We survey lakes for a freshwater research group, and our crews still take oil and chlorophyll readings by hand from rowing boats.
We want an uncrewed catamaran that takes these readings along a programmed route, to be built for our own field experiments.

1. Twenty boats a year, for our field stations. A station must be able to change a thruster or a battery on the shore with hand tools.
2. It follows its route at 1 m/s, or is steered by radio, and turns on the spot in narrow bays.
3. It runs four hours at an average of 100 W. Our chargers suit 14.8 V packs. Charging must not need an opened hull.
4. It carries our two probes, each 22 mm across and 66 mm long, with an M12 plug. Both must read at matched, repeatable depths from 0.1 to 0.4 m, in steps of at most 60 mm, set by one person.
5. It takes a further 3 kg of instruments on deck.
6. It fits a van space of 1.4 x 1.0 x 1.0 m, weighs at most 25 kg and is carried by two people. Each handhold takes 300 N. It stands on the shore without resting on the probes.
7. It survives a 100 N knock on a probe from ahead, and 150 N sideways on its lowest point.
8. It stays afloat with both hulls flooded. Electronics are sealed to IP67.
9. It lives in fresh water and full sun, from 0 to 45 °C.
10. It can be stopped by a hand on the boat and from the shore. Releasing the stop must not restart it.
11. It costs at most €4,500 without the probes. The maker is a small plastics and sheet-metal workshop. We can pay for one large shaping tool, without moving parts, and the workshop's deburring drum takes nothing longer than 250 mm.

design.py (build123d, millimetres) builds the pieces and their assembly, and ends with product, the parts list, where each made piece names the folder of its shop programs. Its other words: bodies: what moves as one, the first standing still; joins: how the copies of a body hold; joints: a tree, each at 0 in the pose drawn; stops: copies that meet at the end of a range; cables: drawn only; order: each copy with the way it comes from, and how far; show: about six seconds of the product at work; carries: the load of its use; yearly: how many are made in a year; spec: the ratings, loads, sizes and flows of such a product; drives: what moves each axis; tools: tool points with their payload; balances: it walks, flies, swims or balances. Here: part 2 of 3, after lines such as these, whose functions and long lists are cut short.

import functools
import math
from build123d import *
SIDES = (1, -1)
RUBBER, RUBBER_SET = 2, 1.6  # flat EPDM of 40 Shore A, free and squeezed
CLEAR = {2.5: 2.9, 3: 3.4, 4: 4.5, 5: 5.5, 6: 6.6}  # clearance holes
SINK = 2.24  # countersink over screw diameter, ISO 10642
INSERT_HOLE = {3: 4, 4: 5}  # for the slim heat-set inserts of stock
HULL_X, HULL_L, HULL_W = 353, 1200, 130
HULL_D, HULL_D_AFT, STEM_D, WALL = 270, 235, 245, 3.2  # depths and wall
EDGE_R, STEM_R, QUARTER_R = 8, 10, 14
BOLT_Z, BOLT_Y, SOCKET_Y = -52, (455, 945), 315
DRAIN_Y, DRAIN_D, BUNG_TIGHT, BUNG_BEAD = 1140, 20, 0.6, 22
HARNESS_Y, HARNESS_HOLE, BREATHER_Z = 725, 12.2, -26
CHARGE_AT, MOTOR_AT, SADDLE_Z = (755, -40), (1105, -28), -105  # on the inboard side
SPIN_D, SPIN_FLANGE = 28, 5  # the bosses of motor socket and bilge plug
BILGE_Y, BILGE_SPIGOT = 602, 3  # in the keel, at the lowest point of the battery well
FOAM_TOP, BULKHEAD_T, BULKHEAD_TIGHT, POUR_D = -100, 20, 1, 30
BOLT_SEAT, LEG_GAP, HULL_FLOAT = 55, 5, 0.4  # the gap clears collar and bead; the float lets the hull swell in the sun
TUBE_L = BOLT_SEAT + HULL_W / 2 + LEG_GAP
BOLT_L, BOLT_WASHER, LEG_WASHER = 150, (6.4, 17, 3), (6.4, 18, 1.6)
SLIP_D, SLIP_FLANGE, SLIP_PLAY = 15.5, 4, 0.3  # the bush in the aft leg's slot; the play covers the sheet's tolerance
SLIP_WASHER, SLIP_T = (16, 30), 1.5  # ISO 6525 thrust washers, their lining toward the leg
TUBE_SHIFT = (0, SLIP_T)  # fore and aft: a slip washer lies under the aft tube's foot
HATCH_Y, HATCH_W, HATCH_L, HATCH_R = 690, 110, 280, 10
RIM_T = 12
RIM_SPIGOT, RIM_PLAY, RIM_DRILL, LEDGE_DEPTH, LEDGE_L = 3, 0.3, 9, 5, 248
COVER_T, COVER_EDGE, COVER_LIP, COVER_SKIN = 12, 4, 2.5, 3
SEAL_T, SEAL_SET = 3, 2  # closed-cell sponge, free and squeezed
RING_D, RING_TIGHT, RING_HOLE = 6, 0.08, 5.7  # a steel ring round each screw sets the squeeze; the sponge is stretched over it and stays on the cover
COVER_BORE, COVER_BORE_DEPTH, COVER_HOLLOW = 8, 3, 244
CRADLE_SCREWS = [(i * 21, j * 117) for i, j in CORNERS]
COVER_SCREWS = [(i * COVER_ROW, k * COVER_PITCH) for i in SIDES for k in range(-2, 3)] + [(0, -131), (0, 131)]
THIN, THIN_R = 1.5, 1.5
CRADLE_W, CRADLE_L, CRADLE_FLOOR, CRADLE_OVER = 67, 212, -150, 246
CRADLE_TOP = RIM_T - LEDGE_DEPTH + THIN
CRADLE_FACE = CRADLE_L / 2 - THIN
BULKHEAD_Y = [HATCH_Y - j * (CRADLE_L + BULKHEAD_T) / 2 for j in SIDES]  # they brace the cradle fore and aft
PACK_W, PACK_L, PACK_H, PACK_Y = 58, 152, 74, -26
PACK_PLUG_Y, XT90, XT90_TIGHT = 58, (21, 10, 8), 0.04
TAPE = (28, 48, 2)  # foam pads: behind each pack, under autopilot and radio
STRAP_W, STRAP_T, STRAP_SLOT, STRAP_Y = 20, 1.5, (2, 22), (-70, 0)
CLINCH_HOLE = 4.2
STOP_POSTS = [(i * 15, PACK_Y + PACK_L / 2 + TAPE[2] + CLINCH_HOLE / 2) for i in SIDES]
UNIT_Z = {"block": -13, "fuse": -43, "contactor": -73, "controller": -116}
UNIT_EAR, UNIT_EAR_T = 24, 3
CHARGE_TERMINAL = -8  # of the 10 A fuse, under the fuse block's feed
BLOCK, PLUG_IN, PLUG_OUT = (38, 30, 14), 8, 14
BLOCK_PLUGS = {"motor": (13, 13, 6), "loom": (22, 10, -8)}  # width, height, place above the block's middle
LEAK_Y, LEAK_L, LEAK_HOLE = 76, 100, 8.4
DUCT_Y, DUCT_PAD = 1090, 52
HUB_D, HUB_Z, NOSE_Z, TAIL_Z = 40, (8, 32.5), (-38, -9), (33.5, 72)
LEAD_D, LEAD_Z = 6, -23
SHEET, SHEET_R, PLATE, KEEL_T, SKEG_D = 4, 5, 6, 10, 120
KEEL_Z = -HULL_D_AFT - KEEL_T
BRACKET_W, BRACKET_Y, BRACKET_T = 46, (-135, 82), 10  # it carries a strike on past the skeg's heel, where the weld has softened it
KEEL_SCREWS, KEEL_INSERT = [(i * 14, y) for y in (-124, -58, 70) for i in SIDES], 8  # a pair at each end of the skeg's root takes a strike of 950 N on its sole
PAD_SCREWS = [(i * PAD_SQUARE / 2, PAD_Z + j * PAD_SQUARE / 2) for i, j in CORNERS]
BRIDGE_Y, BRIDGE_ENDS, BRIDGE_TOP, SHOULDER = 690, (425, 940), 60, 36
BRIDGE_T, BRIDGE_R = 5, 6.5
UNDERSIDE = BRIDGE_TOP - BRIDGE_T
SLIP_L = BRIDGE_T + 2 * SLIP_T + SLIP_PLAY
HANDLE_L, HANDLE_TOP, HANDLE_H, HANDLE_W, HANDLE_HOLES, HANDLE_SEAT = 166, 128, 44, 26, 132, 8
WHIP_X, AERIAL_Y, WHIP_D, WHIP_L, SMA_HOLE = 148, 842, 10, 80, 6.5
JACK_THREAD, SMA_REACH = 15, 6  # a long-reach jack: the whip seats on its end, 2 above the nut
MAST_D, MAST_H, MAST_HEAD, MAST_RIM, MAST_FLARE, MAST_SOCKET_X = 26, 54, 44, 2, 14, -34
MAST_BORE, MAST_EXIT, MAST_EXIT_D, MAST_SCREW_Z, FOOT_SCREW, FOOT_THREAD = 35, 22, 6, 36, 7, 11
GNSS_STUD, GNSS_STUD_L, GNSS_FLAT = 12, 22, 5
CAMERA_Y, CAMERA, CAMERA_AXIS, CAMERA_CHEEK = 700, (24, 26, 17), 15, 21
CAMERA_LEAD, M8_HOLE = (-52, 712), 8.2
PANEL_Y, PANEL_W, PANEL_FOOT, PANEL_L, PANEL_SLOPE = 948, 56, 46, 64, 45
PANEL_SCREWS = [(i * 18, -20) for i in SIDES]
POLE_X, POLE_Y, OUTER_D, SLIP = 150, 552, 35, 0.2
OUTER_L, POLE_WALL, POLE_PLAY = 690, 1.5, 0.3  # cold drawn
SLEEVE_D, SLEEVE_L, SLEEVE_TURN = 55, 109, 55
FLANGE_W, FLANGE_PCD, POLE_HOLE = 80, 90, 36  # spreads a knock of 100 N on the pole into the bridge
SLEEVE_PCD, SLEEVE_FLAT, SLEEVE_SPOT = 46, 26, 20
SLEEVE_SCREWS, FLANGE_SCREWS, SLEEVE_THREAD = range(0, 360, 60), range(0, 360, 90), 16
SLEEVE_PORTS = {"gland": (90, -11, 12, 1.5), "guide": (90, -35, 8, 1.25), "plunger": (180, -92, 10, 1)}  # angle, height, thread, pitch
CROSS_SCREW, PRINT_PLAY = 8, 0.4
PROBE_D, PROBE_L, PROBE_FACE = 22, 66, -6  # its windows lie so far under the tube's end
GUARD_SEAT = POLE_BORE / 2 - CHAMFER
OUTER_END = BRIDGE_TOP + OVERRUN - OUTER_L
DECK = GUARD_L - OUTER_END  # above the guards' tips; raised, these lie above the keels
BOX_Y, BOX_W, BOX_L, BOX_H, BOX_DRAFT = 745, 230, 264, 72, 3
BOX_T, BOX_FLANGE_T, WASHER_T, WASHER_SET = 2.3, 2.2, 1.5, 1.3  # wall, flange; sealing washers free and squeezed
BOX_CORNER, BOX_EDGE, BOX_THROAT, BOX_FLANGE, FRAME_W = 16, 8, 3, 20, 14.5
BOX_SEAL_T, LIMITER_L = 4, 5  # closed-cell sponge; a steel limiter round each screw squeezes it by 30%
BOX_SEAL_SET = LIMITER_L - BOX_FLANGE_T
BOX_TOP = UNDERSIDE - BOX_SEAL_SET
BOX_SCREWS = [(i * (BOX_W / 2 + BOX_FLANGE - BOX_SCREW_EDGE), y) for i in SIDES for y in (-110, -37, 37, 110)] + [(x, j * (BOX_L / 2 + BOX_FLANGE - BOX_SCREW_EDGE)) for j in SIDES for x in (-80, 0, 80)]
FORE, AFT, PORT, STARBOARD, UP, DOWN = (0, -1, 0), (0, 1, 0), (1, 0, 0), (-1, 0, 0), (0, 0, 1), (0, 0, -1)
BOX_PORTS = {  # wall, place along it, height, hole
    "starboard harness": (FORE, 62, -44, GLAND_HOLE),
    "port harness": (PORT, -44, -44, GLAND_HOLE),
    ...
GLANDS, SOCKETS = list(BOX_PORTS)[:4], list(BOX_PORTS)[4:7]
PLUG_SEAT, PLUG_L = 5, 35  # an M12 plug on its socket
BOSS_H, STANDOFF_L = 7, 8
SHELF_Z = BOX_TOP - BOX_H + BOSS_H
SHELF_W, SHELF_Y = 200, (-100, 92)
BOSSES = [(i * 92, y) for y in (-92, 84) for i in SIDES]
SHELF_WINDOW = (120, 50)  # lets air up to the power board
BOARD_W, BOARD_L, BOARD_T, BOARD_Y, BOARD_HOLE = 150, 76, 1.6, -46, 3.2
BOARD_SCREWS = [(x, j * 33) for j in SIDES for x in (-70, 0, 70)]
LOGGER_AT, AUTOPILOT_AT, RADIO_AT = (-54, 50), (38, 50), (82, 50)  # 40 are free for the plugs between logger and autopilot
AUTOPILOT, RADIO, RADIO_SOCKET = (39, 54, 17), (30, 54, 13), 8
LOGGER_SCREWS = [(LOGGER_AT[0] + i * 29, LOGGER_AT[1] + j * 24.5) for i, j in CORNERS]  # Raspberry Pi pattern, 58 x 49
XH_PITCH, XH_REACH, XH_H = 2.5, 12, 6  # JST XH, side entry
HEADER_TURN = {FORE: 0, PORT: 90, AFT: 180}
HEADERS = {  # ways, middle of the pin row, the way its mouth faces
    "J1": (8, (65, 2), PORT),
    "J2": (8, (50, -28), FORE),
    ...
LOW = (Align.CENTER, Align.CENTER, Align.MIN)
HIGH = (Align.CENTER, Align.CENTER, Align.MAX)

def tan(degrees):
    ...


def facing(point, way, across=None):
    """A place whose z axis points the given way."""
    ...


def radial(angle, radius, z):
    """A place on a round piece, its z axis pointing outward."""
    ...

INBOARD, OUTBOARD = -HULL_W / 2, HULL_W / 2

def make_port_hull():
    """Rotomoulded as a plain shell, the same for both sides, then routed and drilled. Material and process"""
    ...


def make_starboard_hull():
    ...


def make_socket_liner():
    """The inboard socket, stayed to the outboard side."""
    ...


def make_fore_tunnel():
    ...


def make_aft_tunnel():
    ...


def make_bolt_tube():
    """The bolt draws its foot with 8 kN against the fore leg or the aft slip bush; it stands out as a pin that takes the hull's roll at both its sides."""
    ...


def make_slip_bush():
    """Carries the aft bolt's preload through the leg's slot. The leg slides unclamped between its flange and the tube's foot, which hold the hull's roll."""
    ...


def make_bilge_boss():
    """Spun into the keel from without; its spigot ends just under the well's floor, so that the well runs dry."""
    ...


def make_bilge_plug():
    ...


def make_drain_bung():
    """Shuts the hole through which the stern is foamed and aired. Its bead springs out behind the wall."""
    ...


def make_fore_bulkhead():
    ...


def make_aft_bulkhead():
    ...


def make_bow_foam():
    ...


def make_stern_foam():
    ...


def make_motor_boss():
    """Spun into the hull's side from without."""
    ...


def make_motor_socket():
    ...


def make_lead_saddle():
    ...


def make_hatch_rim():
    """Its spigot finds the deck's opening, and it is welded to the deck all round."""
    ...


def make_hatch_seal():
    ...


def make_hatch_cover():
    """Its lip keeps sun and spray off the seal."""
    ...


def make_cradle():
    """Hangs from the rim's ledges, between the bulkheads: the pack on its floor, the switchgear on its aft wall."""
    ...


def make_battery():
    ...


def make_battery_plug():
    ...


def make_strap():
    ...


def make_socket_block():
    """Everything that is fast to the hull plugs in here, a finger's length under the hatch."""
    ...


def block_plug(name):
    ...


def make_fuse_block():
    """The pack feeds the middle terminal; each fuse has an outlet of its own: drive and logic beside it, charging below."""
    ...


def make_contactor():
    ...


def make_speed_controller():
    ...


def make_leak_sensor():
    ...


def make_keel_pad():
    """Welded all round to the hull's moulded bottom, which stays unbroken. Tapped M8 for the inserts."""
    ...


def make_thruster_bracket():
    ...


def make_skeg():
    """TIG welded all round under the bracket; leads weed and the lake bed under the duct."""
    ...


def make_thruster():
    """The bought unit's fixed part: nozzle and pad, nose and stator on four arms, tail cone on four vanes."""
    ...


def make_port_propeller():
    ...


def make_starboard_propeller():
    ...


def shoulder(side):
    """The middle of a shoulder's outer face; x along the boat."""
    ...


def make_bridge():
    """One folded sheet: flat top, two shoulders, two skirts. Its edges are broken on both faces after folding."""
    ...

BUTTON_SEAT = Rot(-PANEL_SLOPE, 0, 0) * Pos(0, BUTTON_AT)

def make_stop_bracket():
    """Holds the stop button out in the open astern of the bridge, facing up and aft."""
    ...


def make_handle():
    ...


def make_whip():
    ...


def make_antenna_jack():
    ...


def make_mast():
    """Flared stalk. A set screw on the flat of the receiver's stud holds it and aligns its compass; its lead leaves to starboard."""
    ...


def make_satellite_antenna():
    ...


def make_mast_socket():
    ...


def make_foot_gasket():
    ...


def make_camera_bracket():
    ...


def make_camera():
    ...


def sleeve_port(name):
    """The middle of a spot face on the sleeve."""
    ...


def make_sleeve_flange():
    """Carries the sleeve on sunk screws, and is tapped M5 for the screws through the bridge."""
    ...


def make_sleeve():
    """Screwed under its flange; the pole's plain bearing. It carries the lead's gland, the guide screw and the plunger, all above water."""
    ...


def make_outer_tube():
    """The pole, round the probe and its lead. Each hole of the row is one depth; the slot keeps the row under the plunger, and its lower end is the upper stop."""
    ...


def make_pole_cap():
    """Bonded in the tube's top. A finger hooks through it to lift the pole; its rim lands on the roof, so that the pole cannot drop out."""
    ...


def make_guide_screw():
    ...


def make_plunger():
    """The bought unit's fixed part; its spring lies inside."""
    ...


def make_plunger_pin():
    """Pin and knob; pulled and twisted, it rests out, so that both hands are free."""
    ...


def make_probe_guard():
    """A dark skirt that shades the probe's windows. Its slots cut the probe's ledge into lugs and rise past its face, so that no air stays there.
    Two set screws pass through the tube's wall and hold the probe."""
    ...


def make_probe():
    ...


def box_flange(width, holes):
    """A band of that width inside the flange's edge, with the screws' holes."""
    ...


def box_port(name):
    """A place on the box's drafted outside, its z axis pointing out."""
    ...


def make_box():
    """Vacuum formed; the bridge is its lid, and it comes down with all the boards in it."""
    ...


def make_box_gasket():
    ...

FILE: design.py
def make_box_frame():
    """Tapped M4, and drawn up against the limiters; it presses the flange on its gasket. Its edges are broken on both faces."""
    with BuildPart() as frame:
        extrude(box_flange(FRAME_W, 4), SHEET)
    return frame.part


def make_board_plate():
    with BuildPart() as plate:
        with BuildSketch():
            with Locations((0, sum(SHELF_Y) / 2)):
                RectangleRounded(SHELF_W, SHELF_Y[1] - SHELF_Y[0], EDGE_R)
            with Locations(BOSSES):
                Circle(CLEAR[4] / 2, mode=Mode.SUBTRACT)
            with Locations([(x, BOARD_Y + y) for x, y in BOARD_SCREWS] + LOGGER_SCREWS):
                Circle(CLINCH_HOLE / 2, mode=Mode.SUBTRACT)
            with Locations((0, BOARD_Y)):
                RectangleRounded(*SHELF_WINDOW, EDGE_R, mode=Mode.SUBTRACT)
        extrude(amount=THIN)
    return plate.part


def make_plate_boss():
    with BuildPart() as boss:
        Cylinder(20 / 2, 1, align=LOW)
        Cylinder(8 / 2, BOSS_H, align=LOW)
        with Locations((0, 0, BOSS_H)):
            Hole(4 / 2, BOSS_H - 1)
    return boss.part


def make_power_board():
    with BuildPart() as board:
        with BuildSketch():
            RectangleRounded(BOARD_W, BOARD_L, 3)
            with Locations(BOARD_SCREWS):
                Circle(BOARD_HOLE / 2, mode=Mode.SUBTRACT)
        extrude(amount=BOARD_T)
    return board.part


def make_header(ways):
    """A side-entry socket, mouth toward -y."""
    with BuildPart() as header:
        with Locations((0, 2.3, 0)):
            Box((ways + 1) * XH_PITCH, 11.5, XH_H, align=(Align.CENTER, Align.MAX, Align.MIN))
        with Locations((0, 0, 1)):
            Box(ways * XH_PITCH + 1, XH_REACH, XH_H - 2, align=(Align.CENTER, Align.MAX, Align.MIN))
    return header.part


def make_logger():
    with BuildPart() as logger:
        with BuildSketch():
            RectangleRounded(65, 56, 3)
            with GridLocations(58, 49, 2, 2):
                Circle(2.75 / 2, mode=Mode.SUBTRACT)
        extrude(amount=BOARD_T)
        with Locations((0, -24.5, BOARD_T)):
            Box(50, 5, 11, align=LOW)  # pin header
        with Locations((0, 0, BOARD_T + 11)):
            Box(50, 54, 5, align=LOW)  # modem card
        with Locations([(i * 25, 0, BOARD_T) for i in SIDES]):
            Box(14, 14, 7, align=LOW)  # sockets
    return logger.part


def cased_unit(width, length, height):
    with BuildPart() as unit:
        Box(width, length, height, align=LOW)
        fillet(unit.edges().filter_by(Axis.Z), 3)
        chamfer(unit.edges().group_by(Axis.Z)[-1], 1)
    return unit.part


def make_autopilot():
    return cased_unit(*AUTOPILOT)


def make_radio():
    with BuildPart() as radio:
        add(cased_unit(*RADIO))
        with Locations((0, 0, RADIO[2])):
            Box(RADIO_SOCKET, RADIO_SOCKET, RADIO_SOCKET, align=LOW)  # angled antenna plug
    return radio.part


def make_damping_pad():
    with BuildPart() as pad:
        with BuildSketch():
            RectangleRounded(*TAPE[:2], 3)
        extrude(amount=TAPE[2])
    return pad.part


def make_stop_button():
    with BuildPart() as button:
        add(bulkhead_fitting(29, 8, 22, 30))
        with Locations((0, 0, 8)):
            Cylinder(7, 6, align=LOW)
        with Locations((0, 0, 14)):
            Cylinder(18, 10, align=LOW)
        fillet(button.edges().sort_by(Axis.Z)[-1], 6)
    return button.part


# ---------------------------------------------------------------- standard parts


def bulkhead_fitting(head_d, head_h, thread_d, thread_l, bore=0, tail=None):
    """A head on z = 0, and a thread below it that goes through a wall."""
    with BuildPart() as fitting:
        Cylinder(head_d / 2, head_h, align=LOW)
        chamfer(fitting.edges().sort_by(Axis.Z)[-1], 1)
        Cylinder(thread_d / 2, thread_l, align=HIGH)
        if tail:
            Cylinder(tail[0] / 2, tail[1], align=HIGH)
        if bore:
            Hole(bore / 2)
    return fitting.part


def make_gland():
    with BuildPart() as gland:
        with BuildSketch():
            RegularPolygon(15 / 2, 6, major_radius=False)
        extrude(amount=3.5)
        with Locations((0, 0, 5.5)):
            Cylinder(16.7 / 2, 16.5, align=LOW)
        fillet(gland.edges().sort_by(Axis.Z)[-1], 3.5)
        Cylinder(12 / 2, 16)
        Hole(6.5 / 2)
    return gland.part


def make_harness_socket():
    with BuildPart() as socket:
        add(bulkhead_fitting(18, 4, 12, 11))
        Cylinder(12 / 2, 13, align=LOW)  # M12 x 1, A-coded
    return socket.part


def make_harness_plug():
    with BuildPart() as plug:
        Cylinder(15 / 2, 13, align=LOW)
        with Locations((0, 0, 13)):
            Cone(7, 4.5, PLUG_L - 13, align=LOW)
        Cylinder(12 / 2, 8, align=LOW, mode=Mode.SUBTRACT)
    return plug.part


def angled_plug(d, thread_d, height, reach):
    """A plug with a coupling nut; its lead leaves toward -y at that height."""
    with BuildPart() as plug:
        Cylinder(d / 2, height + d / 2, align=LOW)
        fillet(plug.edges().sort_by(Axis.Z)[-1], d / 4)
        with Locations(facing((0, 0, height), FORE)):
            Cone(d / 3, d / 4, reach, align=LOW)
        Cylinder(thread_d / 2, 8, align=LOW, mode=Mode.SUBTRACT)
    return plug.part


def make_charge_cap():
    with BuildPart() as cap:
        Cylinder(16 / 2, 11, align=LOW)
        chamfer(cap.edges().sort_by(Axis.Z)[-1], 1)
        Cylinder(12 / 2, 8, align=LOW, mode=Mode.SUBTRACT)
    return cap.part


def hex_socket(z, d, depth):
    with BuildSketch(Plane.XY.offset(z), mode=Mode.PRIVATE) as key:
        RegularPolygon({2.5: 1.5, 3: 2, 4: 2.5, 5: 3, 6: 5}.get(d, 2) / 2, 6, major_radius=False)
    extrude(key.sketch, -depth, mode=Mode.SUBTRACT)


def screw(d, length, head_d, head_h, edge):
    with BuildPart() as piece:
        Cylinder(head_d / 2, head_h, align=LOW)
        fillet(piece.edges().sort_by(Axis.Z)[-1], edge)
        Cylinder(d / 2, length, align=HIGH)
        hex_socket(head_h, d, head_h / 2)
    return piece.part


def cap_screw(d, length):
    return screw(d, length, {4: 7, 6: 10}[d], d, 0.4)


def button_screw(d, length):
    return screw(d, length, 1.9 * d, 0.55 * d, 0.45 * d)


def countersunk_screw(d, length):
    with BuildPart() as piece:
        Cone(d / 2, SINK * d / 2, (SINK - 1) * d / 2, align=HIGH)
        Cylinder(d / 2, length, align=HIGH)
        hex_socket(0, d, d / 2)
    return piece.part


def pin(d, length, align=LOW):
    with BuildPart() as piece:
        Cylinder(d / 2, length, align=align)
    return piece.part


def nut(d, flats, height):
    with BuildPart() as piece:
        with BuildSketch():
            RegularPolygon(flats / 2, 6, major_radius=False)
            Circle(d / 2, mode=Mode.SUBTRACT)
        extrude(amount=height)
    return piece.part


def ring(bore, outside, height, align=LOW):
    with BuildPart() as piece:
        Cylinder(outside / 2, height, align=align)
        Hole(bore / 2)
    return piece.part


def insert(d, length):
    return ring(d, INSERT_HOLE[d], length, HIGH)


def clinch_nut():
    with BuildPart() as piece:
        Cylinder(6.3 / 2, 1.5, align=LOW)
        Cylinder(CLINCH_HOLE / 2, 0.9, align=HIGH)
        Hole(3 / 2)
    return piece.part


# ---------------------------------------------------------------- places

FLIP = Rot(180, 0, 0)
HULL = {s: Pos(s * HULL_X, 0, DECK) for s in SIDES}
HATCH = {s: HULL[s] * Pos(0, HATCH_Y) for s in SIDES}
KEEL = {s: HULL[s] * Pos(0, DUCT_Y, KEEL_Z) for s in SIDES}
BILGE = {s: HULL[s] * Pos(0, BILGE_Y, -HULL_D) * FLIP for s in SIDES}
THRUSTER = {s: KEEL[s] * facing((0, 0, -BRACKET_T - DUCT_PAD), AFT, STARBOARD) for s in SIDES}
BRIDGE = Pos(0, BRIDGE_Y, DECK)
HANDLE = {s: BRIDGE * shoulder(s) for s in SIDES}
POLE = {s: Pos(s * POLE_X, POLE_Y, DECK) * Rot(0, 0, s * SLEEVE_TURN) for s in SIDES}
FLANGE = {s: POLE[s] * Pos(0, 0, UNDERSIDE) for s in SIDES}
SLEEVE = {s: FLANGE[s] * Pos(0, 0, -PLATE) for s in SIDES}
OUTER = {s: POLE[s] * Pos(0, 0, OUTER_END) for s in SIDES}
PROBE = {s: OUTER[s] * Pos(0, 0, PROBE_FACE) for s in SIDES}
LEAD_GLAND, GUIDE, PLUNGER = ({s: SLEEVE[s] * sleeve_port(name) for s in SIDES} for name in SLEEVE_PORTS)
GUARD_PINS = {s: [OUTER[s] * radial(a, GUARD_SEAT, CROSS_SCREW) for a in (0, 180)] for s in SIDES}
ROOF = Pos(0, 0, DECK + BRIDGE_TOP)
MAST = ROOF * Pos(0, AERIAL_Y, RUBBER_SET)
CAMERA_FOOT = ROOF * Pos(0, CAMERA_Y, RUBBER_SET)
MAST_SOCKET = ROOF * Pos(MAST_SOCKET_X, AERIAL_Y) * Rot(0, 0, 90)
PANEL = ROOF * Pos(0, PANEL_Y, -BRIDGE_T)
BUTTON = PANEL * BUTTON_SEAT
BOX = Pos(0, BOX_Y, DECK + BOX_TOP)
SHELF = Pos(0, BOX_Y, DECK + SHELF_Z)
BOARD = SHELF * Pos(0, BOARD_Y, STANDOFF_L)
FITTING = {name: BOX * box_port(name) * Pos(0, 0, WASHER_SET) for name in BOX_PORTS}
GASKET_SINK, SQUEEZED = (RUBBER_SET - RUBBER) / 2, Pos(0, 0, -(WASHER_SET + WASHER_T) / 2)


def behind(thickness):
    """From a fitting's place to its nut's, on the far side of a wall."""
    return Pos(0, 0, -thickness) * FLIP


def across(side, x, y, z=BOLT_Z, way=1):
    """A place x outboard of a hull's middle, facing outboard (way 1) or inboard (-1); its y axis points up."""
    return HULL[side] * facing((side * x, y, z), (side * way, 0, 0), (0, side * way, 0))


def inboard(side, y, z=BOLT_Z, out=0):
    """A place on a hull's inboard side, or that far off it."""
    return across(side, INBOARD - out, y, z, -1)


FEET = {s: [across(s, INBOARD - LEG_GAP + shift, y) for y, shift in zip(BOLT_Y, TUBE_SHIFT)] for s in SIDES}  # of the bolt tubes, fore and aft
FORE_LEG = {s: FEET[s][0] * behind(BRIDGE_T) for s in SIDES}
SLIP_BUSH = {s: FEET[s][1] * behind(SLIP_L) for s in SIDES}
INLETS = {s: [inboard(s, *place, WASHER_SET) for place in ((HARNESS_Y, BOLT_Z), (HARNESS_Y, BREATHER_Z), CHARGE_AT)] for s in SIDES}  # harness, vent, charge socket
MOTOR_SOCKET = {s: inboard(s, *MOTOR_AT, SPIN_FLANGE) for s in SIDES}
THRUSTER_PLUG, MAST_PLUG = (6, 18, 24), (3, RUBBER_SET + MAST_EXIT - 3, 12)  # seat on its socket, height and reach of its lead


def on_cradle(side, unit):
    return HATCH[side] * facing((0, CRADLE_FACE, UNIT_Z[unit]), FORE, PORT)


def in_block(side, plug):
    return on_cradle(side, "block") * Pos(0, BLOCK_PLUGS[plug][2], BLOCK[2])


def behind_pack(side):
    return HATCH[side] * facing((0, PACK_Y + PACK_L / 2, CRADLE_FLOOR + 2 * THIN + TAPE[0] / 2), AFT, UP)


def header_place(ref):
    _, (x, y), way = HEADERS[ref]
    return BOARD * Pos(x, y, BOARD_T) * Rot(0, 0, HEADER_TURN[way])


def headers(ways):
    return [ref for ref in HEADERS if HEADERS[ref][0] == ways]


def copies(piece, places):
    return [place * piece for place in places]


if __name__ == "__main__":
    m6_nut, gland, gland_nut, m8_nut, cover_ring_l = nut(6, 10, 7), make_gland(), nut(12, 15, 5), nut(8, 13, 4), COVER_T - COVER_BORE_DEPTH
    vent, sealing_washer, m12_socket, m12_plug = bulkhead_fitting(19, 14, 12, 10, 3), ring(12, 18, WASHER_T), make_harness_socket(), make_harness_plug()
    sponge_sink, on_socket = (SEAL_SET - SEAL_T) / 2, Pos(0, 0, PLUG_SEAT)
    assembly = Compound(children=[
        BRIDGE * make_bridge(),  # Bridge-1
        HULL[1] * make_port_hull(),  # Port hull-1
        HULL[-1] * make_starboard_hull(),  # Starboard hull-1
        *copies(make_socket_liner(), [across(s, 0, SOCKET_Y) for s in SIDES]),  # Socket liner
        *copies(make_fore_tunnel(), [across(s, 0, BOLT_Y[0]) for s in SIDES]),  # Fore tunnel
        *copies(make_aft_tunnel(), [across(s, 0, BOLT_Y[1]) for s in SIDES]),  # Aft tunnel
        *copies(make_bolt_tube(), [foot for s in SIDES for foot in FEET[s]]),  # Bolt tube
        *copies(ring(*BOLT_WASHER), [foot * Pos(0, 0, TUBE_L) for s in SIDES for foot in FEET[s]]),  # Bolt washer
        *copies(cap_screw(6, BOLT_L), [foot * Pos(0, 0, TUBE_L + BOLT_WASHER[2]) for s in SIDES for foot in FEET[s]]),  # Bridge bolt
        *copies(ring(*LEG_WASHER), FORE_LEG.values()),  # Leg washer
        *copies(ring(*SLIP_WASHER, SLIP_T), [FEET[s][1] * behind(under) for s in SIDES for under in (0, SLIP_T + BRIDGE_T)]),  # Slip washer
        *copies(make_slip_bush(), SLIP_BUSH.values()),  # Slip bush
        *copies(nut(6, 10, 8), [seat for s in SIDES for seat in (FORE_LEG[s] * Pos(0, 0, LEG_WASHER[2]), SLIP_BUSH[s] * Pos(0, 0, SLIP_FLANGE))]),  # Leg nut
        *copies(make_bilge_boss(), BILGE.values()),  # Bilge boss
        *copies(make_bilge_plug(), [BILGE[s] * Pos(0, 0, SPIN_FLANGE) for s in SIDES]),  # Bilge plug
        *copies(make_drain_bung(), [inboard(s, DRAIN_Y) for s in SIDES]),  # Drain bung
        *copies(m12_socket, [INLETS[s][0] for s in SIDES]),  # Harness socket
        *copies(vent, [INLETS[s][1] for s in SIDES]),  # Hull vent
        *copies(m12_socket, [INLETS[s][2] for s in SIDES]),  # Charge socket
        *copies(sealing_washer, [place * SQUEEZED for s in SIDES for place in INLETS[s]]),  # Socket washer
        *copies(gland_nut, [place * behind(WASHER_SET + WALL) for s in SIDES for place in INLETS[s]]),  # Socket nut
        *copies(m12_plug, [INLETS[s][0] * on_socket for s in SIDES]),  # Harness plug
        *copies(make_charge_cap(), [INLETS[s][2] * on_socket for s in SIDES]),  # Charge cap
        *copies(make_motor_boss(), [inboard(s, *MOTOR_AT) for s in SIDES]),  # Motor boss
        *copies(make_motor_socket(), MOTOR_SOCKET.values()),  # Motor socket
        *copies(angled_plug(24, 18, *THRUSTER_PLUG[1:]), [MOTOR_SOCKET[s] * Pos(0, 0, THRUSTER_PLUG[0]) for s in SIDES]),  # Thruster plug
        *copies(make_lead_saddle(), [inboard(s, MOTOR_AT[0], SADDLE_Z) for s in SIDES]),  # Lead saddle
        *copies(make_fore_bulkhead(), [HULL[s] * facing((0, BULKHEAD_Y[0] + BULKHEAD_T / 2, 0), FORE, PORT) for s in SIDES]),  # Fore bulkhead
        *copies(make_aft_bulkhead(), [HULL[s] * facing((0, BULKHEAD_Y[1] + BULKHEAD_T / 2, 0), FORE, PORT) for s in SIDES]),  # Aft bulkhead
        *copies(make_bow_foam(), HULL.values()),  # Bow foam
        *copies(make_stern_foam(), HULL.values()),  # Stern foam
        *copies(make_hatch_rim(), HATCH.values()),  # Hatch rim
        *copies(insert(4, 8), [HATCH[s] * Pos(x, y, RIM_T) for s in SIDES for x, y in COVER_SCREWS]),  # Rim insert
        *copies(insert(4, 6), [HATCH[s] * Pos(x, y, RIM_T - LEDGE_DEPTH) for s in SIDES for x, y in CRADLE_SCREWS]),  # Ledge insert
        *copies(make_hatch_seal(), [HATCH[s] * Pos(0, 0, RIM_T + sponge_sink) for s in SIDES]),  # Hatch seal
        *copies(ring(4.3, RING_D + RING_TIGHT, cover_ring_l), [HATCH[s] * Pos(x, y, RIM_T) for s in SIDES for x, y in COVER_SCREWS]),  # Cover ring
        *copies(make_hatch_cover(), [HATCH[s] * Pos(0, 0, RIM_T) for s in SIDES]),  # Hatch cover
        *copies(button_screw(4, 16), [HATCH[s] * Pos(x, y, RIM_T + cover_ring_l) for s in SIDES for x, y in COVER_SCREWS]),  # Cover screw
        *copies(make_cradle(), HATCH.values()),  # Cradle
        *copies(button_screw(4, 8), [HATCH[s] * Pos(x, y, CRADLE_TOP) for s in SIDES for x, y in CRADLE_SCREWS]),  # Cradle screw
        *copies(ring(3, CLINCH_HOLE, 14), [HATCH[s] * Pos(x, y, CRADLE_FLOOR) for s in SIDES for x, y in STOP_POSTS]),  # Stop post
        *copies(clinch_nut(), [on_cradle(s, u) * Pos(i * UNIT_EAR, 0) * behind(THIN) for s in SIDES for u in UNIT_Z for i in SIDES]),  # Clinch nut
        *copies(make_socket_block(), [on_cradle(s, "block") for s in SIDES]),  # Socket block
        *copies(block_plug("motor"), [in_block(s, "motor") for s in SIDES]),  # Motor plug
        *copies(block_plug("loom"), [in_block(s, "loom") for s in SIDES]),  # Loom plug
        *copies(make_fuse_block(), [on_cradle(s, "fuse") for s in SIDES]),  # Fuse block
        *copies(make_contactor(), [on_cradle(s, "contactor") for s in SIDES]),  # Contactor
        *copies(make_speed_controller(), [on_cradle(s, "controller") for s in SIDES]),  # Speed controller
        *copies(button_screw(3, 6), [on_cradle(s, u) * Pos(i * UNIT_EAR, 0, UNIT_EAR_T) for s in SIDES for u in UNIT_Z for i in SIDES]),  # Unit screw
        *copies(make_leak_sensor(), [HATCH[s] * Pos(0, LEAK_Y, CRADLE_FLOOR + THIN) for s in SIDES]),  # Leak sensor
        *copies(m8_nut, [HATCH[s] * Pos(0, LEAK_Y, CRADLE_FLOOR) * FLIP for s in SIDES]),  # Sensor nut
        *copies(make_battery(), [HATCH[s] * Pos(0, PACK_Y, CRADLE_FLOOR + THIN) for s in SIDES]),  # Battery
        *copies(make_battery_plug(), [HATCH[s] * Pos(0, PACK_Y + PACK_PLUG_Y, CRADLE_FLOOR + THIN + PACK_H) for s in SIDES]),  # Battery plug
        *copies(make_strap(), [HATCH[s] * Pos(0, y, CRADLE_FLOOR + (THIN + PACK_H) / 2) for s in SIDES for y in STRAP_Y]),  # Strap
        *copies(make_keel_pad(), KEEL.values()),  # Keel pad
        *copies(ring(5, KEEL_INSERT, 8), [KEEL[s] * Pos(x, y) for s in SIDES for x, y in KEEL_SCREWS]),  # Keel insert
        *copies(make_thruster_bracket(), KEEL.values()),  # Thruster bracket
        *copies(make_skeg(), [KEEL[s] * facing((-PLATE / 2, 0, -BRACKET_T), PORT, AFT) for s in SIDES]),  # Skeg
        *copies(ring(5.3, 10, 1), [KEEL[s] * Pos(x, y) * behind(BRACKET_T) for s in SIDES for x, y in KEEL_SCREWS]),  # Keel washer
        *copies(button_screw(5, 16), [KEEL[s] * Pos(x, y) * behind(BRACKET_T + 1) for s in SIDES for x, y in KEEL_SCREWS]),  # Keel screw
        *copies(make_thruster(), THRUSTER.values()),  # Thruster
        THRUSTER[1] * make_port_propeller(),  # Port propeller-1
        THRUSTER[-1] * make_starboard_propeller(),  # Starboard propeller-1
        *copies(countersunk_screw(3, 16), [KEEL[s] * Pos(x, y) for s in SIDES for x, y in PAD_SCREWS]),  # Duct screw
        *copies(make_handle(), HANDLE.values()),  # Handle
        *copies(cap_screw(6, 25), [HANDLE[s] * Pos(j * HANDLE_HOLES / 2, 0, HANDLE_SEAT) for s in SIDES for j in SIDES]),  # Handle screw
        *copies(m6_nut, [HANDLE[s] * Pos(j * HANDLE_HOLES / 2, 0) * behind(BRIDGE_T) for s in SIDES for j in SIDES]),  # Handle nut
        *copies(make_antenna_jack(), [ROOF * Pos(s * WHIP_X, AERIAL_Y) * behind(BRIDGE_T) for s in SIDES]),  # Antenna jack
        *copies(nut(6.35, 8, 2), [ROOF * Pos(s * WHIP_X, AERIAL_Y) for s in SIDES]),  # Jack nut
        *copies(make_whip(), [ROOF * Pos(s * WHIP_X, AERIAL_Y, JACK_THREAD - BRIDGE_T - SMA_REACH) for s in SIDES]),  # Whip
        *copies(make_foot_gasket(), [ROOF * Pos(0, y, GASKET_SINK) for y in (AERIAL_Y, CAMERA_Y)]),  # Foot gasket
        MAST * make_mast(),  # Mast-1
        *copies(button_screw(4, 16), [ROOF * Pos(0, AERIAL_Y + j * FOOT_SCREW) * behind(BRIDGE_T) for j in SIDES]),  # Mast screw
        MAST * Pos(0, 0, MAST_H) * make_satellite_antenna(),  # Satellite antenna-1
        MAST * radial(90, GNSS_FLAT + 8, MAST_SCREW_Z) * pin(4, 8, HIGH),  # Antenna screw-1
        CAMERA_FOOT * make_camera_bracket(),  # Camera bracket-1
        *copies(ring(4, 9, WASHER_T), [CAMERA_FOOT * Pos(0, j * FOOT_SCREW, THIN + WASHER_SET) * SQUEEZED for j in SIDES]),  # Bracket washer
        *copies(button_screw(4, 16), [CAMERA_FOOT * Pos(0, j * FOOT_SCREW, THIN + WASHER_SET) for j in SIDES]),  # Bracket screw
        *copies(nut(4, 7, 5), [ROOF * Pos(0, CAMERA_Y + j * FOOT_SCREW) * behind(BRIDGE_T) for j in SIDES]),  # Bracket nut
        CAMERA_FOOT * Pos(0, 0, CAMERA_AXIS) * make_camera(),  # Camera-1
        *copies(button_screw(3, 6), [CAMERA_FOOT * radial(a, CAMERA[0] / 2 + THIN, CAMERA_AXIS) for a in (0, 180)]),  # Camera screw
        ROOF * Pos(CAMERA_LEAD) * bulkhead_fitting(13, 4, 8, 10, 4),  # Camera penetrator-1
        ROOF * Pos(CAMERA_LEAD) * behind(BRIDGE_T) * m8_nut,  # Penetrator nut-1
        MAST_SOCKET * make_mast_socket(),  # Mast socket-1
        MAST_SOCKET * behind(BRIDGE_T) * m8_nut,  # Mast socket nut-1
        MAST_SOCKET * Pos(0, 0, MAST_PLUG[0]) * angled_plug(11, 8, *MAST_PLUG[1:]),  # Mast plug-1
        PANEL * make_stop_bracket(),  # Stop bracket-1
        *copies(button_screw(5, 16), [PANEL * Pos(x, y, BRIDGE_T) for x, y in PANEL_SCREWS]),  # Panel screw
        *copies(nut(5, 8, 6.2), [PANEL * Pos(x, y) * behind(SHEET) for x, y in PANEL_SCREWS]),  # Panel nut

        BUTTON * make_stop_button(),  # Stop button-1
        BUTTON * behind(SHEET) * nut(22, 26, 5),  # Stop nut-1
        *copies(make_sleeve_flange(), FLANGE.values()),  # Sleeve flange
        *copies(button_screw(5, 12), [FLANGE[s] * Rot(0, 0, a) * Pos(FLANGE_PCD / 2, 0, BRIDGE_T) for s in SIDES for a in FLANGE_SCREWS]),  # Flange screw
        *copies(make_sleeve(), SLEEVE.values()),  # Sleeve
        *copies(countersunk_screw(4, 20), [FLANGE[s] * Rot(0, 0, a) * Pos(SLEEVE_PCD / 2, 0) for s in SIDES for a in SLEEVE_SCREWS]),  # Sleeve screw
        *copies(gland, LEAD_GLAND.values()),  # Sleeve gland
        *copies(make_guide_screw(), GUIDE.values()),  # Guide screw
        *copies(make_plunger(), PLUNGER.values()),  # Plunger
        *copies(make_plunger_pin(), PLUNGER.values()),  # Plunger pin
        *copies(make_outer_tube(), OUTER.values()),  # Outer tube
        *copies(make_pole_cap(), [OUTER[s] * Pos(0, 0, OUTER_L) for s in SIDES]),  # Pole cap
        PROBE[1] * make_probe(),  # Chlorophyll probe-1
        PROBE[-1] * make_probe(),  # Oil probe-1
        *copies(m12_plug, [PROBE[s] * Pos(0, 0, PROBE_L) * on_socket for s in SIDES]),  # Probe plug
        *copies(make_probe_guard(), OUTER.values()),  # Probe guard
        *copies(insert(3, 4), [place for s in SIDES for place in GUARD_PINS[s]]),  # Guard insert
        *copies(pin(3, 8, HIGH), [place * Pos(0, 0, PROBE_D / 2 + 8 - GUARD_SEAT) for s in SIDES for place in GUARD_PINS[s]]),  # Probe screw
        BOX * make_box(),  # Box-1
        BOX * Pos(0, 0, (BOX_SEAL_SET - BOX_SEAL_T) / 2) * make_box_gasket(),  # Box gasket-1
        *copies(ring(4.3, RING_D, LIMITER_L), [BOX * Pos(x, y, -BOX_FLANGE_T) for x, y in BOX_SCREWS]),  # Box limiter
        BOX * Pos(0, 0, -BOX_FLANGE_T - SHEET) * make_box_frame(),  # Box frame-1
        *copies(button_screw(4, 16), [ROOF * Pos(x, BOX_Y + y) for x, y in BOX_SCREWS]),  # Box screw
        *copies(gland, [FITTING[name] for name in GLANDS]),  # Box gland
        *copies(m12_socket, [FITTING[name] for name in SOCKETS]),  # Box socket
        *copies(m12_plug, [FITTING[name] * on_socket for name in SOCKETS]),  # Box plug
        *copies(sealing_washer, [FITTING[name] * SQUEEZED for name in GLANDS + SOCKETS + ["vent"]]),  # Gland washer
        FITTING["switch"] * SQUEEZED * ring(16, 20, WASHER_T),  # Switch washer-1
        FITTING["vent"] * vent,  # Vent-1
        *copies(gland_nut, [BOX * box_port(name) * behind(BOX_T) for name in GLANDS + SOCKETS + ["vent"]]),  # Gland nut
        FITTING["switch"] * bulkhead_fitting(19, 4, 16, 28),  # Main switch-1
        BOX * box_port("switch") * behind(BOX_T) * nut(16, 19, 3),  # Switch nut-1
        *copies(make_plate_boss(), [SHELF * Pos(x, y, -BOSS_H) for x, y in BOSSES]),  # Plate boss
        SHELF * make_board_plate(),  # Board plate-1
        *copies(button_screw(4, 6), [SHELF * Pos(x, y, THIN) for x, y in BOSSES]),  # Plate screw
        *copies(ring(3, CLINCH_HOLE, STANDOFF_L), [SHELF * Pos(x, BOARD_Y + y) for x, y in BOARD_SCREWS]),  # Board standoff
        BOARD * make_power_board(),  # Power board-1
        *copies(button_screw(3, 6), [BOARD * Pos(x, y, BOARD_T) for x, y in BOARD_SCREWS]),  # Board screw
        *copies(make_header(12), map(header_place, headers(12))),  # Connector 12-way
        *copies(make_header(8), map(header_place, headers(8))),  # Connector 8-way
        *copies(make_header(6), map(header_place, headers(6))),  # Connector 6-way
        *copies(make_header(4), map(header_place, headers(4))),  # Connector 4-way
        *copies(make_header(3), map(header_place, headers(3))),  # Connector 3-way
        *copies(make_header(2), map(header_place, headers(2))),  # Connector 2-way
        *copies(ring(2.5, CLINCH_HOLE, STANDOFF_L), [SHELF * Pos(x, y) for x, y in LOGGER_SCREWS]),  # Logger standoff
        SHELF * Pos(*LOGGER_AT, STANDOFF_L) * make_logger(),  # Logger-1
        *copies(button_screw(2.5, 6), [SHELF * Pos(x, y, STANDOFF_L + BOARD_T) for x, y in LOGGER_SCREWS]),  # Logger screw
        *copies(make_damping_pad(), [SHELF * Pos(*at, THIN) for at in (AUTOPILOT_AT, RADIO_AT)] + [behind_pack(s) for s in SIDES]),  # Damping pad
        SHELF * Pos(*AUTOPILOT_AT, THIN + TAPE[2]) * make_autopilot(),  # Autopilot-1
        SHELF * Pos(*RADIO_AT, THIN + TAPE[2]) * make_radio(),  # Radio-1
    ])

# ---------------------------------------------------------------- wiring
# Drive rail, one in each hull: pack 14.8 V, 40 A > XT90 plug > 40 A fuse > contactor > 30 A controller > socket block > motor socket > thruster (24 A peak),
#   in 4 mm2 and three cores of 2.5 mm2; the return runs from the controller to the plug. The motors have no brakes and no encoders.
# Charging, 16.8 V, 8 A, with the hatch shut: charge socket > loom plug > 10 A fuse > pack, whose protection board ends the charge.
#   It has its own lead and fuse terminal, apart from the logic feed; lead and return are 1 mm2.
# Logic rail: each pack, 14.8 V, 2 A from its fuse block > loom plug > harness > J1, J2 > diodes > main switch (J8) > converters on the power board.
#   A divider ahead of the diodes gives the autopilot (J5) the volts of each pack.
# 5 V, 2 A (U1): autopilot (J5), radio (J7), and through the autopilot the satellite receiver. 5 V, 2 A (U2): logger (J6), and through it the camera.
# Probe rail, 14.8 V, 0.5 A, fused and filtered: both probes (J3, J4), read by the logger over the RS-485 transceiver (U3, on 3.3 V from U4); the idle bus is biased to 0.44 V.
#   A TVS array at each probe's connector (D11, D12) clamps both bus lines to ground.
# Stop: logic rail > 0.75 A fuse > stop button (J9) > both poles of the relay (K1) > for each hull a 0.25 A fuse and 10 ohms > harness > contactor coil, 0.15 A.
#   A latch (U5) lets the autopilot hold the relay. The stop button, a kill command, a radio that is dead or unplugged (J7) and a loss of power each clear it.
#   Releasing the button starts nothing: only a new arming from shore (a rising edge at J5) sets the latch again. The autopilot reads button and coils at J5,
#   and disarms to neutral on a stop. The radio keeps its permit when only its link is lost, so that the boat comes home. Logic stays on.
# Throttle pulses: autopilot > J5 > 1k > harness > controllers. Leak sensors: 5 V > a diode and 220 ohms each > harness > sensor > 4k7 > J5 > autopilot.
#   So a short in one harness costs only that hull's drive or sensor. Whips: coax to radio (port) and modem (starboard).
# Harnesses, coaxes, probes and stop button unplug outside the box; the camera and receiver leads have slack to lower it by 100.
# The plugs of the probe and receiver leads at box and bridge have screw terminals, and go on after the lead is threaded.

BLACK_LEAD, RED_LEAD, SIGNAL_LEAD = "black rubber", "#c0281e plastic", "#e0c030 plastic"
POWER_D, PHASE_D, HARNESS_D, SENSOR_D, PATCH_D, COAX_D, WIRE_D = 4, 5, 5.5, 3, 3, 3, 2
COIL_R, COIL_PITCH, COIL_TURNS, COIL_TOP = 9.2, 5, 20, 0
HAND = {1: "port", -1: "starboard"}


def at(place, x=0, y=0, z=0):
    return (place * Pos(x, y, z)).position


def laid(corners, radius):
    """Points and directions along straight runs with rounded corners."""
    ways = [(b - a).normalized() for a, b in zip(corners, corners[1:])]
    room = [(b - a).length * (1 if k in (0, len(ways) - 1) else 0.5) - 0.1 for k, (a, b) in enumerate(zip(corners, corners[1:]))]
    points = [(corners[0], ways[0])]
    for k, corner in enumerate(corners[1:-1]):
        reach = min(radius * tan(ways[k].get_angle(ways[k + 1]) / 2), room[k], room[k + 1])
        points += [(corner - ways[k] * reach, ways[k]), (corner + ways[k + 1] * reach, ways[k + 1])]
    points.append((corners[-1], ways[-1]))
    return [["boat", list(p), list(w)] for k, (p, w) in enumerate(points) if k in (0, len(points) - 1) or min((p - points[k - 1][0]).length, (p - corners[-1]).length) > 1]


def cable(d, finish, *corners, radius=None):
    return {"d": d, "finish": finish, "through": laid(corners, radius or 3.5 * d)}


def in_port(name, z):
    return at(FITTING[name], z=z)


def off_plug(name, out=0):
    return in_port(name, PLUG_SEAT + PLUG_L + out)


def at_plug(ref, out=0):
    return at(header_place(ref), 0, -XH_REACH - out, XH_H / 2)


def boat(x, y, z):
    return Vector(x, y, DECK + z)


def hull_wiring(side):
    p = lambda x, y, z: at(HATCH[side], side * x, y, z)
    block, fuse, relay, drive = (CRADLE_FACE - depth for depth in (BLOCK[2], 20, 28, 14))
    zb, zf, zr, zd = UNIT_Z.values()
    plug_y, plug_z, loop = PACK_Y + PACK_PLUG_Y, CRADLE_FLOOR + THIN + PACK_H + 20, 62
    motor, loom = (at(in_block(side, plug), z=PLUG_OUT) for plug in BLOCK_PLUGS)
    harness, _, charge = (at(place, z=-11) for place in INLETS[side])
    seat, height, reach = THRUSTER_PLUG
    boot, saddle = at(MOTOR_SOCKET[side], 0, -reach, seat + height), inboard(side, MOTOR_AT[0], SADDLE_Z, LEAD_D / 2 + 2)
    inward, under = Vector(-side, 0, 0), at(THRUSTER[side], 0, DUCT_PAD - 11, LEAD_Z)

    def from_block(finish, x, dz, y, to_x, to_y, z):
        """Out of the block's side, down beside the units, and back to a terminal."""
        return cable(WIRE_D, finish, p(math.copysign(BLOCK[0] / 2, x), block + 3, zb + dz), p(x, block + 3, zb + dz), p(x, y, z), p(to_x, y, z), p(to_x, to_y, z))

    return [
        cable(POWER_D, RED_LEAD, p(-6, plug_y, plug_z), p(-6, plug_y, zf + 7), p(0, loop + 6, zf), p(0, fuse, zf)),
        cable(POWER_D, RED_LEAD, p(-10, fuse, zf), p(-10, loop, zf), p(10, loop, zr + 9), p(10, relay, zr + 9)),
        cable(POWER_D, RED_LEAD, p(10, relay, zr - 9), p(10, loop, zr - 9), p(-10, loop, zd + 14), p(-10, drive, zd + 14)),
        cable(POWER_D, BLACK_LEAD, p(6, plug_y, plug_z), p(6, plug_y, zf + 4), p(20, loop - 2, zf + 4), p(20, loop - 2, zd + 14), p(10, drive, zd + 14)),
        cable(PHASE_D, BLACK_LEAD, p(10, drive, zd), p(10, loop + 6, zd), p(27, loop + 6, zr - 12), p(27, loop + 6, zb + 6), p(14, block, zb + 6)),
        from_block(RED_LEAD, 29, -8, 72, 10, fuse, zf),  # logic, 2 A
        from_block(RED_LEAD, 28, -13, 73, 0, fuse, zf + CHARGE_TERMINAL),  # charging, 10 A
        from_block(BLACK_LEAD, 31, -2, 80, 10, drive, zd + 14),
        from_block(RED_LEAD, -28, -10, 66, -10, relay, zr + 9),
        from_block(BLACK_LEAD, -29, -5, 66, -10, relay, zr - 9),
        from_block(SIGNAL_LEAD, -30, 0, 78, -10, drive, zd),
        cable(WIRE_D, SIGNAL_LEAD, p(-BLOCK[0] / 2, block + 3, zb + 5), p(-32, block + 3, zb + 5), p(-32, LEAK_Y, zd - 8), p(0, LEAK_Y, zd - 8), p(0, LEAK_Y, CRADLE_FLOOR + THIN + 8)),
        cable(POWER_D, BLACK_LEAD, harness, harness - inward * 24, loom + inward * 6 - (0, 44, 0), loom + inward * 3 - (0, 14, 0), loom + inward * 3),
        cable(POWER_D, RED_LEAD, charge, charge - inward * 16, p(-38, plug_y - 14, zb - 16), loom - inward * 4 - (0, 62, 0), loom - inward * 4),
        cable(LEAD_D, BLACK_LEAD, at(MOTOR_SOCKET[side], z=-12), at(MOTOR_SOCKET[side], z=-46), p(-24, BOLT_Y[1] - HATCH_Y, MOTOR_AT[1]), p(-46, CRADLE_OVER / 2, zb - 3),
              p(-46, plug_y + 8, zb - 3), motor - (0, 36, 0), motor),
        cable(LEAD_D, BLACK_LEAD, at(THRUSTER[side], 0, HUB_D / 2, LEAD_Z), under, under + inward * 54, at(saddle, y=-60), at(saddle, y=16), boot - (0, 0, 10), boot, radius=19),
    ]


def probe_lead(side, ref, *loop):
    """From the board to the box's socket; from its plug through the sleeve's gland and the pole's slot, and coiled down the pole to the probe's plug."""
    name = f"{HAND[side]} probe"
    lead = cable(SENSOR_D, BLACK_LEAD, off_plug(name), off_plug(name, 14), *loop,
                 at(LEAD_GLAND[side], z=36), at(LEAD_GLAND[side], z=-SLEEVE_FLAT), at(POLE[side], z=COIL_TOP + 4 * COIL_PITCH), radius=11)
    for k in range(4 * COIL_TURNS + 1):
        turn = POLE[side] * Pos(0, 0, COIL_TOP - COIL_PITCH * k / 4) * Rot(0, 0, 90 * k)
        way = at(turn, 0, 2 * math.pi * COIL_R, -COIL_PITCH) - turn.position
        lead["through"].append(["boat", list(at(turn, COIL_R)), list(way.normalized())])
    lead["through"].append(["boat", list(at(POLE[side], z=COIL_TOP - (COIL_TURNS + 4) * COIL_PITCH)), list(DOWN)])
    lead["through"].append([name, list(at(PROBE[side], z=PROBE_L + PLUG_SEAT + PLUG_L)), list(DOWN)])
    return [cable(SENSOR_D, BLACK_LEAD, at_plug(ref), at_plug(ref, 9), in_port(name, -22), in_port(name, -11)), lead]


def on_shelf(x, y, z):
    return at(SHELF, x, y, z)


def harness_end(side, out=0):
    return at(INLETS[side][0], z=PLUG_SEAT + PLUG_L + out)


def coax(side, x, z):
    name, jack = f"{HAND[side]} coax", boat(side * WHIP_X, AERIAL_Y, UNDERSIDE - 10)
    return cable(COAX_D, BLACK_LEAD, jack, jack - (0, 0, 26), in_port(name, 36), in_port(name, -14), on_shelf(x + side * 6, 50, z), on_shelf(x, 50, z))


CAMERA_Z, MAST_Z = BRIDGE_TOP + RUBBER_SET + CAMERA_AXIS, BRIDGE_TOP + RUBBER_SET + MAST_EXIT
CABLES = [
    *hull_wiring(1),
    *hull_wiring(-1),
    cable(HARNESS_D, BLACK_LEAD, harness_end(1), harness_end(1, 45), in_port("port harness", 44), in_port("port harness", -16), at_plug("J1", 8), at_plug("J1"), radius=30),
    cable(HARNESS_D, BLACK_LEAD, harness_end(-1), harness_end(-1, 60), boat(-120, 640, -36), boat(-55, 575, -32), boat(15, 548, -29), in_port("starboard harness", 62),
          in_port("starboard harness", -17), at_plug("J2", 9), at_plug("J2"), radius=60),
    *probe_lead(1, "J3", boat(-52, 532, 22), boat(4, 518, 49), boat(54, 532, 47)),
    *probe_lead(-1, "J4", boat(-48, 525, 36), boat(-80, 520, 44), boat(-80, 580, 43)),
    cable(SENSOR_D, BLACK_LEAD, boat(0, CAMERA_Y + CAMERA[1] / 2, CAMERA_Z), boat(0, CAMERA_Y + 30, CAMERA_Z), boat(-28, CAMERA_Y + 36, CAMERA_Z + 13), boat(*CAMERA_LEAD, CAMERA_Z + 13),
          boat(*CAMERA_LEAD, 34), boat(45, CAMERA_LEAD[1], 34), boat(45, 752, 36), on_shelf(LOGGER_AT[0], 7, 48), on_shelf(LOGGER_AT[0], 36, 48), on_shelf(LOGGER_AT[0], 36, STANDOFF_L + BOARD_T + 16)),
    cable(SENSOR_D, BLACK_LEAD, at(MAST, z=MAST_H - GNSS_STUD_L), boat(0, AERIAL_Y, MAST_Z), boat(MAST_SOCKET_X + MAST_PLUG[2], AERIAL_Y, MAST_Z)),
    cable(SENSOR_D, BLACK_LEAD, at(MAST_SOCKET, z=-11), at(MAST_SOCKET, z=-26), boat(85, AERIAL_Y, 42), on_shelf(85, 66, 50), on_shelf(AUTOPILOT_AT[0], 66, 46),
          on_shelf(AUTOPILOT_AT[0], 66, THIN + TAPE[2] + AUTOPILOT[2]), radius=11.5),
    coax(1, RADIO_AT[0] + RADIO_SOCKET / 2, THIN + TAPE[2] + RADIO[2] + RADIO_SOCKET / 2),
    coax(-1, LOGGER_AT[0] - 32, 13),
    cable(PATCH_D, SIGNAL_LEAD, at_plug("J5"), on_shelf(26, 23, 13)),
    cable(PATCH_D, SIGNAL_LEAD, at_plug("J6"), on_shelf(-48, 23, 13)),
    cable(PATCH_D, SIGNAL_LEAD, at_plug("J7"), at_plug("J7", 8), on_shelf(73, 15, 10), on_shelf(73, 23, 10)),
    cable(PATCH_D, RED_LEAD, at_plug("J8"), at_plug("J8", 10), on_shelf(-12, 30, 32), on_shelf(-40, 62, 34), in_port("switch", -42), in_port("switch", -28)),
    cable(PATCH_D, RED_LEAD, at_plug("J9"), at_plug("J9", 10), on_shelf(52, 28, 32), in_port("stop", -30), in_port("stop", -11)),
    cable(PATCH_D, BLACK_LEAD, off_plug("stop"), off_plug("stop", 28), off_plug("stop", 28) - (12, 0, 36), at(BUTTON, z=-66), at(BUTTON, z=-30)),
    cable(PATCH_D, BLACK_LEAD, on_shelf(AUTOPILOT_AT[0] - AUTOPILOT[0] / 2, 50, 13), on_shelf(LOGGER_AT[0] + 32, 50, 13)),
    cable(PATCH_D, BLACK_LEAD, on_shelf(46, 77, 10), on_shelf(46, 100, 10), on_shelf(76, 100, 10), on_shelf(76, 77, 10)),
]

# ---------------------------------------------------------------- order of assembly


def of(name, side, count=1):
    """The names of one side's copies."""
    return [f"{name}-{k + 1 + count * (side < 0)}" for k in range(count)]


def every(name, count):
    return of(name, 1, count)


def put(names, way=None, travel=40, **more):
    return {"put": names, **({"from": list(way), "travel": travel} if way else {}), **more}


def axis_of(place, sign=1):
    return (at(place, z=sign) - place.position).normalized()


def one_by_one(names, places, travel=25):
    return [put([name], axis_of(place), travel) for name, place in zip(names, places)]


def thruster_steps(s):
    hand = HAND[s]
    return [
        {"group": f"{hand} bracket", "steps": [put(of("Thruster bracket", s)), put(of("Skeg", s), DOWN, 20)]},
        {"group": f"{hand} thruster", "steps": [put(of("Thruster", s) + [f"{hand.title()} propeller-1"]), put([f"@{hand} bracket"], PORT, 80), put(of("Duct screw", s, 4), UP, 20)]},
    ]


def hull_steps(s):
    hand, inward = HAND[s], (-s, 0, 0)
    dams = [put(of(name, s), turn={"at": list(at(HULL[s], 0, y)), "axis": list(UP), "angle": 90}, path=[[0, HATCH_Y - y, 0], [0, 0, HULL_D + 20]])
            for name, y in zip(("Fore bulkhead", "Aft bulkhead"), BULKHEAD_Y)]
    return [
        *thruster_steps(s),
        {"group": f"{hand} pad", "steps": [put(of("Keel pad", s)), put(of("Keel insert", s, len(KEEL_SCREWS)), DOWN, 15)]},
        {"group": f"{hand} rim", "steps": [put(of("Hatch rim", s)), put(of("Rim insert", s, len(COVER_SCREWS)) + of("Ledge insert", s, 4), UP, 20)]},
        {"group": f"{hand} cover", "steps": [put(of("Hatch cover", s)), put(of("Cover ring", s, len(COVER_SCREWS)), DOWN, 15), put(of("Hatch seal", s), DOWN, 10)]},
        {"group": f"{hand} pack", "steps": [put(of("Battery", s)), put([PACK_PADS[s]], AFT, 10)]},
        {"group": f"{hand} cradle", "steps": [
            put(of("Cradle", s)), put(of("Clinch nut", s, 8), AFT, 10), put(of("Stop post", s, 2), DOWN, 20), put(of("Leak sensor", s), UP, 280), put(of("Sensor nut", s), DOWN, 110),
            put([of(name, s)[0] for name in ("Socket block", "Fuse block", "Contactor", "Speed controller")], path=[[0, -2, 0], [70, 0, 0]]),
            put(of("Unit screw", s, 8), path=[[0, -35, 0], [70, 0, 0]]), put([f"@{hand} pack"], UP, 180), put(of("Strap", s, 2), in_place="tied")]},
        {"group": f"{hand} hull", "steps": [
            put([f"{hand.title()} hull-1"]), put(of("Socket liner", s) + of("Fore tunnel", s) + of("Aft tunnel", s), inward, HULL_W + 10),
            put(of("Motor boss", s) + of("Lead saddle", s), inward, 20), put(of("Bilge boss", s), DOWN, 20), put([f"@{hand} pad"], DOWN), put([f"@{hand} rim"], UP, 20), *dams,
            put(of("Bow foam", s), in_place="poured"), put(of("Stern foam", s), in_place="poured"),
            put(of("Drain bung", s) + of("Socket washer", s, 3) + of("Motor socket", s), inward, 20), put(of("Harness socket", s) + of("Hull vent", s) + of("Charge socket", s), inward, 20),
            put(of("Socket nut", s, 3), path=[[s * 60, 0, 0], [0, 0, 80]]), put(of("Charge cap", s), inward, 20), put(of("Bilge plug", s), DOWN, 20),
            put([f"@{hand} thruster"], DOWN), *[put(of(name, s, len(KEEL_SCREWS)), DOWN, 25) for name in ("Keel washer", "Keel screw")], put(of("Thruster plug", s), inward, 20),
            put([f"@{hand} cradle"], UP, 280), put(of("Cradle screw", s, 4), UP, 25), put(of("Battery plug", s), UP, 100),
            *[put(of(plug, s), path=[[0, -PLUG_IN - 2, 0], [0, 0, 50]]) for plug in ("Loom plug", "Motor plug")],
            put([f"@{hand} cover"], UP, 20), put(of("Cover screw", s, len(COVER_SCREWS)), UP, 25), put(of("Bolt tube", s, 2), inward, HULL_W + 10)]},
    ]


def pole_steps(s):
    hand = HAND[s]
    return [
        {"group": f"{hand} sleeve", "steps": [
            put(of("Sleeve", s)), put(of("Sleeve gland", s), axis_of(LEAD_GLAND[s]), 15), put(of("Sleeve flange", s), UP, 15), put(of("Sleeve screw", s, len(SLEEVE_SCREWS)), UP, 25)]},
        {"group": f"{hand} pole", "steps": [put(of("Outer tube", s)), put(of("Pole cap", s), UP, 20)]},
        {"group": f"{hand} probe unit", "steps": [
            put(of("Probe guard", s)), *one_by_one(of("Guard insert", s, 2), GUARD_PINS[s]), put([PROBES[s]], UP), put(of("Probe plug", s), UP, 20)]},
        put([f"@{hand} sleeve"], DOWN), put(of("Flange screw", s, 4), UP, 25), put([f"@{hand} pole"], UP, OUTER_L + 10),
        put(of("Guide screw", s), axis_of(GUIDE[s]), 15), put(of("Plunger", s) + of("Plunger pin", s), axis_of(PLUNGER[s]), 20),
        put([f"@{hand} probe unit"], DOWN, 120), *one_by_one(of("Probe screw", s, 2), GUARD_PINS[s]),
    ]


def box_steps():
    fittings = list(zip(every("Box gland", 4) + every("Box socket", 3) + ["Vent-1", "Main switch-1"], every("Gland washer", 8) + ["Switch washer-1"],
                        every("Gland nut", 8) + ["Switch nut-1"], FITTING.values()))
    return [
        {"group": "power board", "steps": [put(["Power board-1"]), put(list(CONNECTORS.values()), UP, 15)]},
        {"group": "boards", "steps": [
            put(["Board plate-1"]), put(every("Board standoff", 6) + every("Logger standoff", 4), DOWN, 15), put(["@power board"], UP, 20), put(["Logger-1"], UP, 20),
            put(every("Board screw", 6) + every("Logger screw", 4), UP, 30), put(every("Damping pad", 2), UP, 25), put(["Autopilot-1", "Radio-1"], UP, 30)]},
        {"group": "box", "steps": [
            put(["Box-1"]), put(["Box frame-1"], DOWN, 80),
            *[step for fitting, washer, its_nut, place in fittings for step in (
                put([washer], axis_of(place), 10), put([fitting], axis_of(place)), put([its_nut], path=[list(axis_of(place, -1) * 40), [0, 0, 70]]))],
            put(every("Plate boss", 4), UP, 80), put(["@boards"], UP, 80), put(every("Plate screw", 4), UP, 80),
            put(every("Box limiter", len(BOX_SCREWS)), UP, 15), put(["Box gasket-1"], UP, 15)]},
        put(["@box"], DOWN, 90), put(every("Box screw", len(BOX_SCREWS)), UP, 20),
    ]


def bridge_steps():
    handles = [step for s in SIDES for step in (
        put(of("Handle", s), axis_of(HANDLE[s])), put(of("Handle screw", s, 2), axis_of(HANDLE[s]), 60), put(of("Handle nut", s, 2), axis_of(HANDLE[s], -1), 15))]
    return [
        put(["Bridge-1"]), *handles,
        put(every("Antenna jack", 2), DOWN, 20), put(every("Jack nut", 2), UP, 15),
        put(["Mast socket-1", "Camera penetrator-1"], UP, 20), put(["Mast socket nut-1", "Penetrator nut-1"], DOWN, 15), put(every("Foot gasket", 2), UP, 10),
        {"group": "mast", "steps": [put(["Mast-1"]), put(["Satellite antenna-1"], UP), put(["Antenna screw-1"], AFT, 20)]},
        put(["@mast"], UP), put(["Camera bracket-1"], UP), put(["Mast plug-1"], path=[[0, 0, 10], [-40, 0, 0]]),
        put(every("Mast screw", 2), DOWN, 25),  # after the plug: the receiver's lead is short, and the mast lifts with it
        put(every("Bracket washer", 2), UP, 25), put(every("Bracket screw", 2), UP), put(every("Bracket nut", 2), DOWN, 15),
        put(["Camera-1"], UP, 25), *one_by_one(every("Camera screw", 2), [radial(a, 0, 0) for a in (0, 180)], 15),
        {"group": "stop", "steps": [put(["Stop bracket-1"]), put(["Stop button-1"], axis_of(BUTTON)), put(["Stop nut-1"], axis_of(BUTTON, -1))]},
        put(["@stop"], AFT, 50), put(every("Panel screw", 2), UP, 25), put(every("Panel nut", 2), DOWN, 15),
    ]


def mount_steps(s):
    out, inward = (s, 0, 0), (-s, 0, 0)
    under_foot, under_flange = of("Slip washer", s, 2)
    return [put([under_flange], inward, 10), put(of("Slip bush", s), inward, 20), put([under_foot], out, 10),
            put([f"@{HAND[s]} hull"], out, 60), put(of("Bolt washer", s, 2), out, 20), put(of("Bridge bolt", s, 2), out, BOLT_L + 20),
            put(of("Leg washer", s), inward, 20), put(of("Leg nut", s, 2), inward, 20), put(of("Harness plug", s), inward, 20)]


# ---------------------------------------------------------------- the product

PROBES, PACK_PADS = {1: "Chlorophyll probe-1", -1: "Oil probe-1"}, {1: "Damping pad-3", -1: "Damping pad-4"}
CONNECTORS = {ref: f"Connector {ways}-way-{headers(ways).index(ref) + 1}" for ref, (ways, *_) in HEADERS.items()}
ORANGE, BLACK, BRIGHT, STEEL, GREY = "#dc4e14 plastic", "black plastic", "aluminium", "stainless steel", "#d2d2ce plastic"
ACETAL, AL_SHEET, AL_BAR, EPDM, STAINLESS = "acetal (POM)", "aluminium 5052-H32", "aluminium 6061-T6", "rubber EPDM", "stainless steel 316"
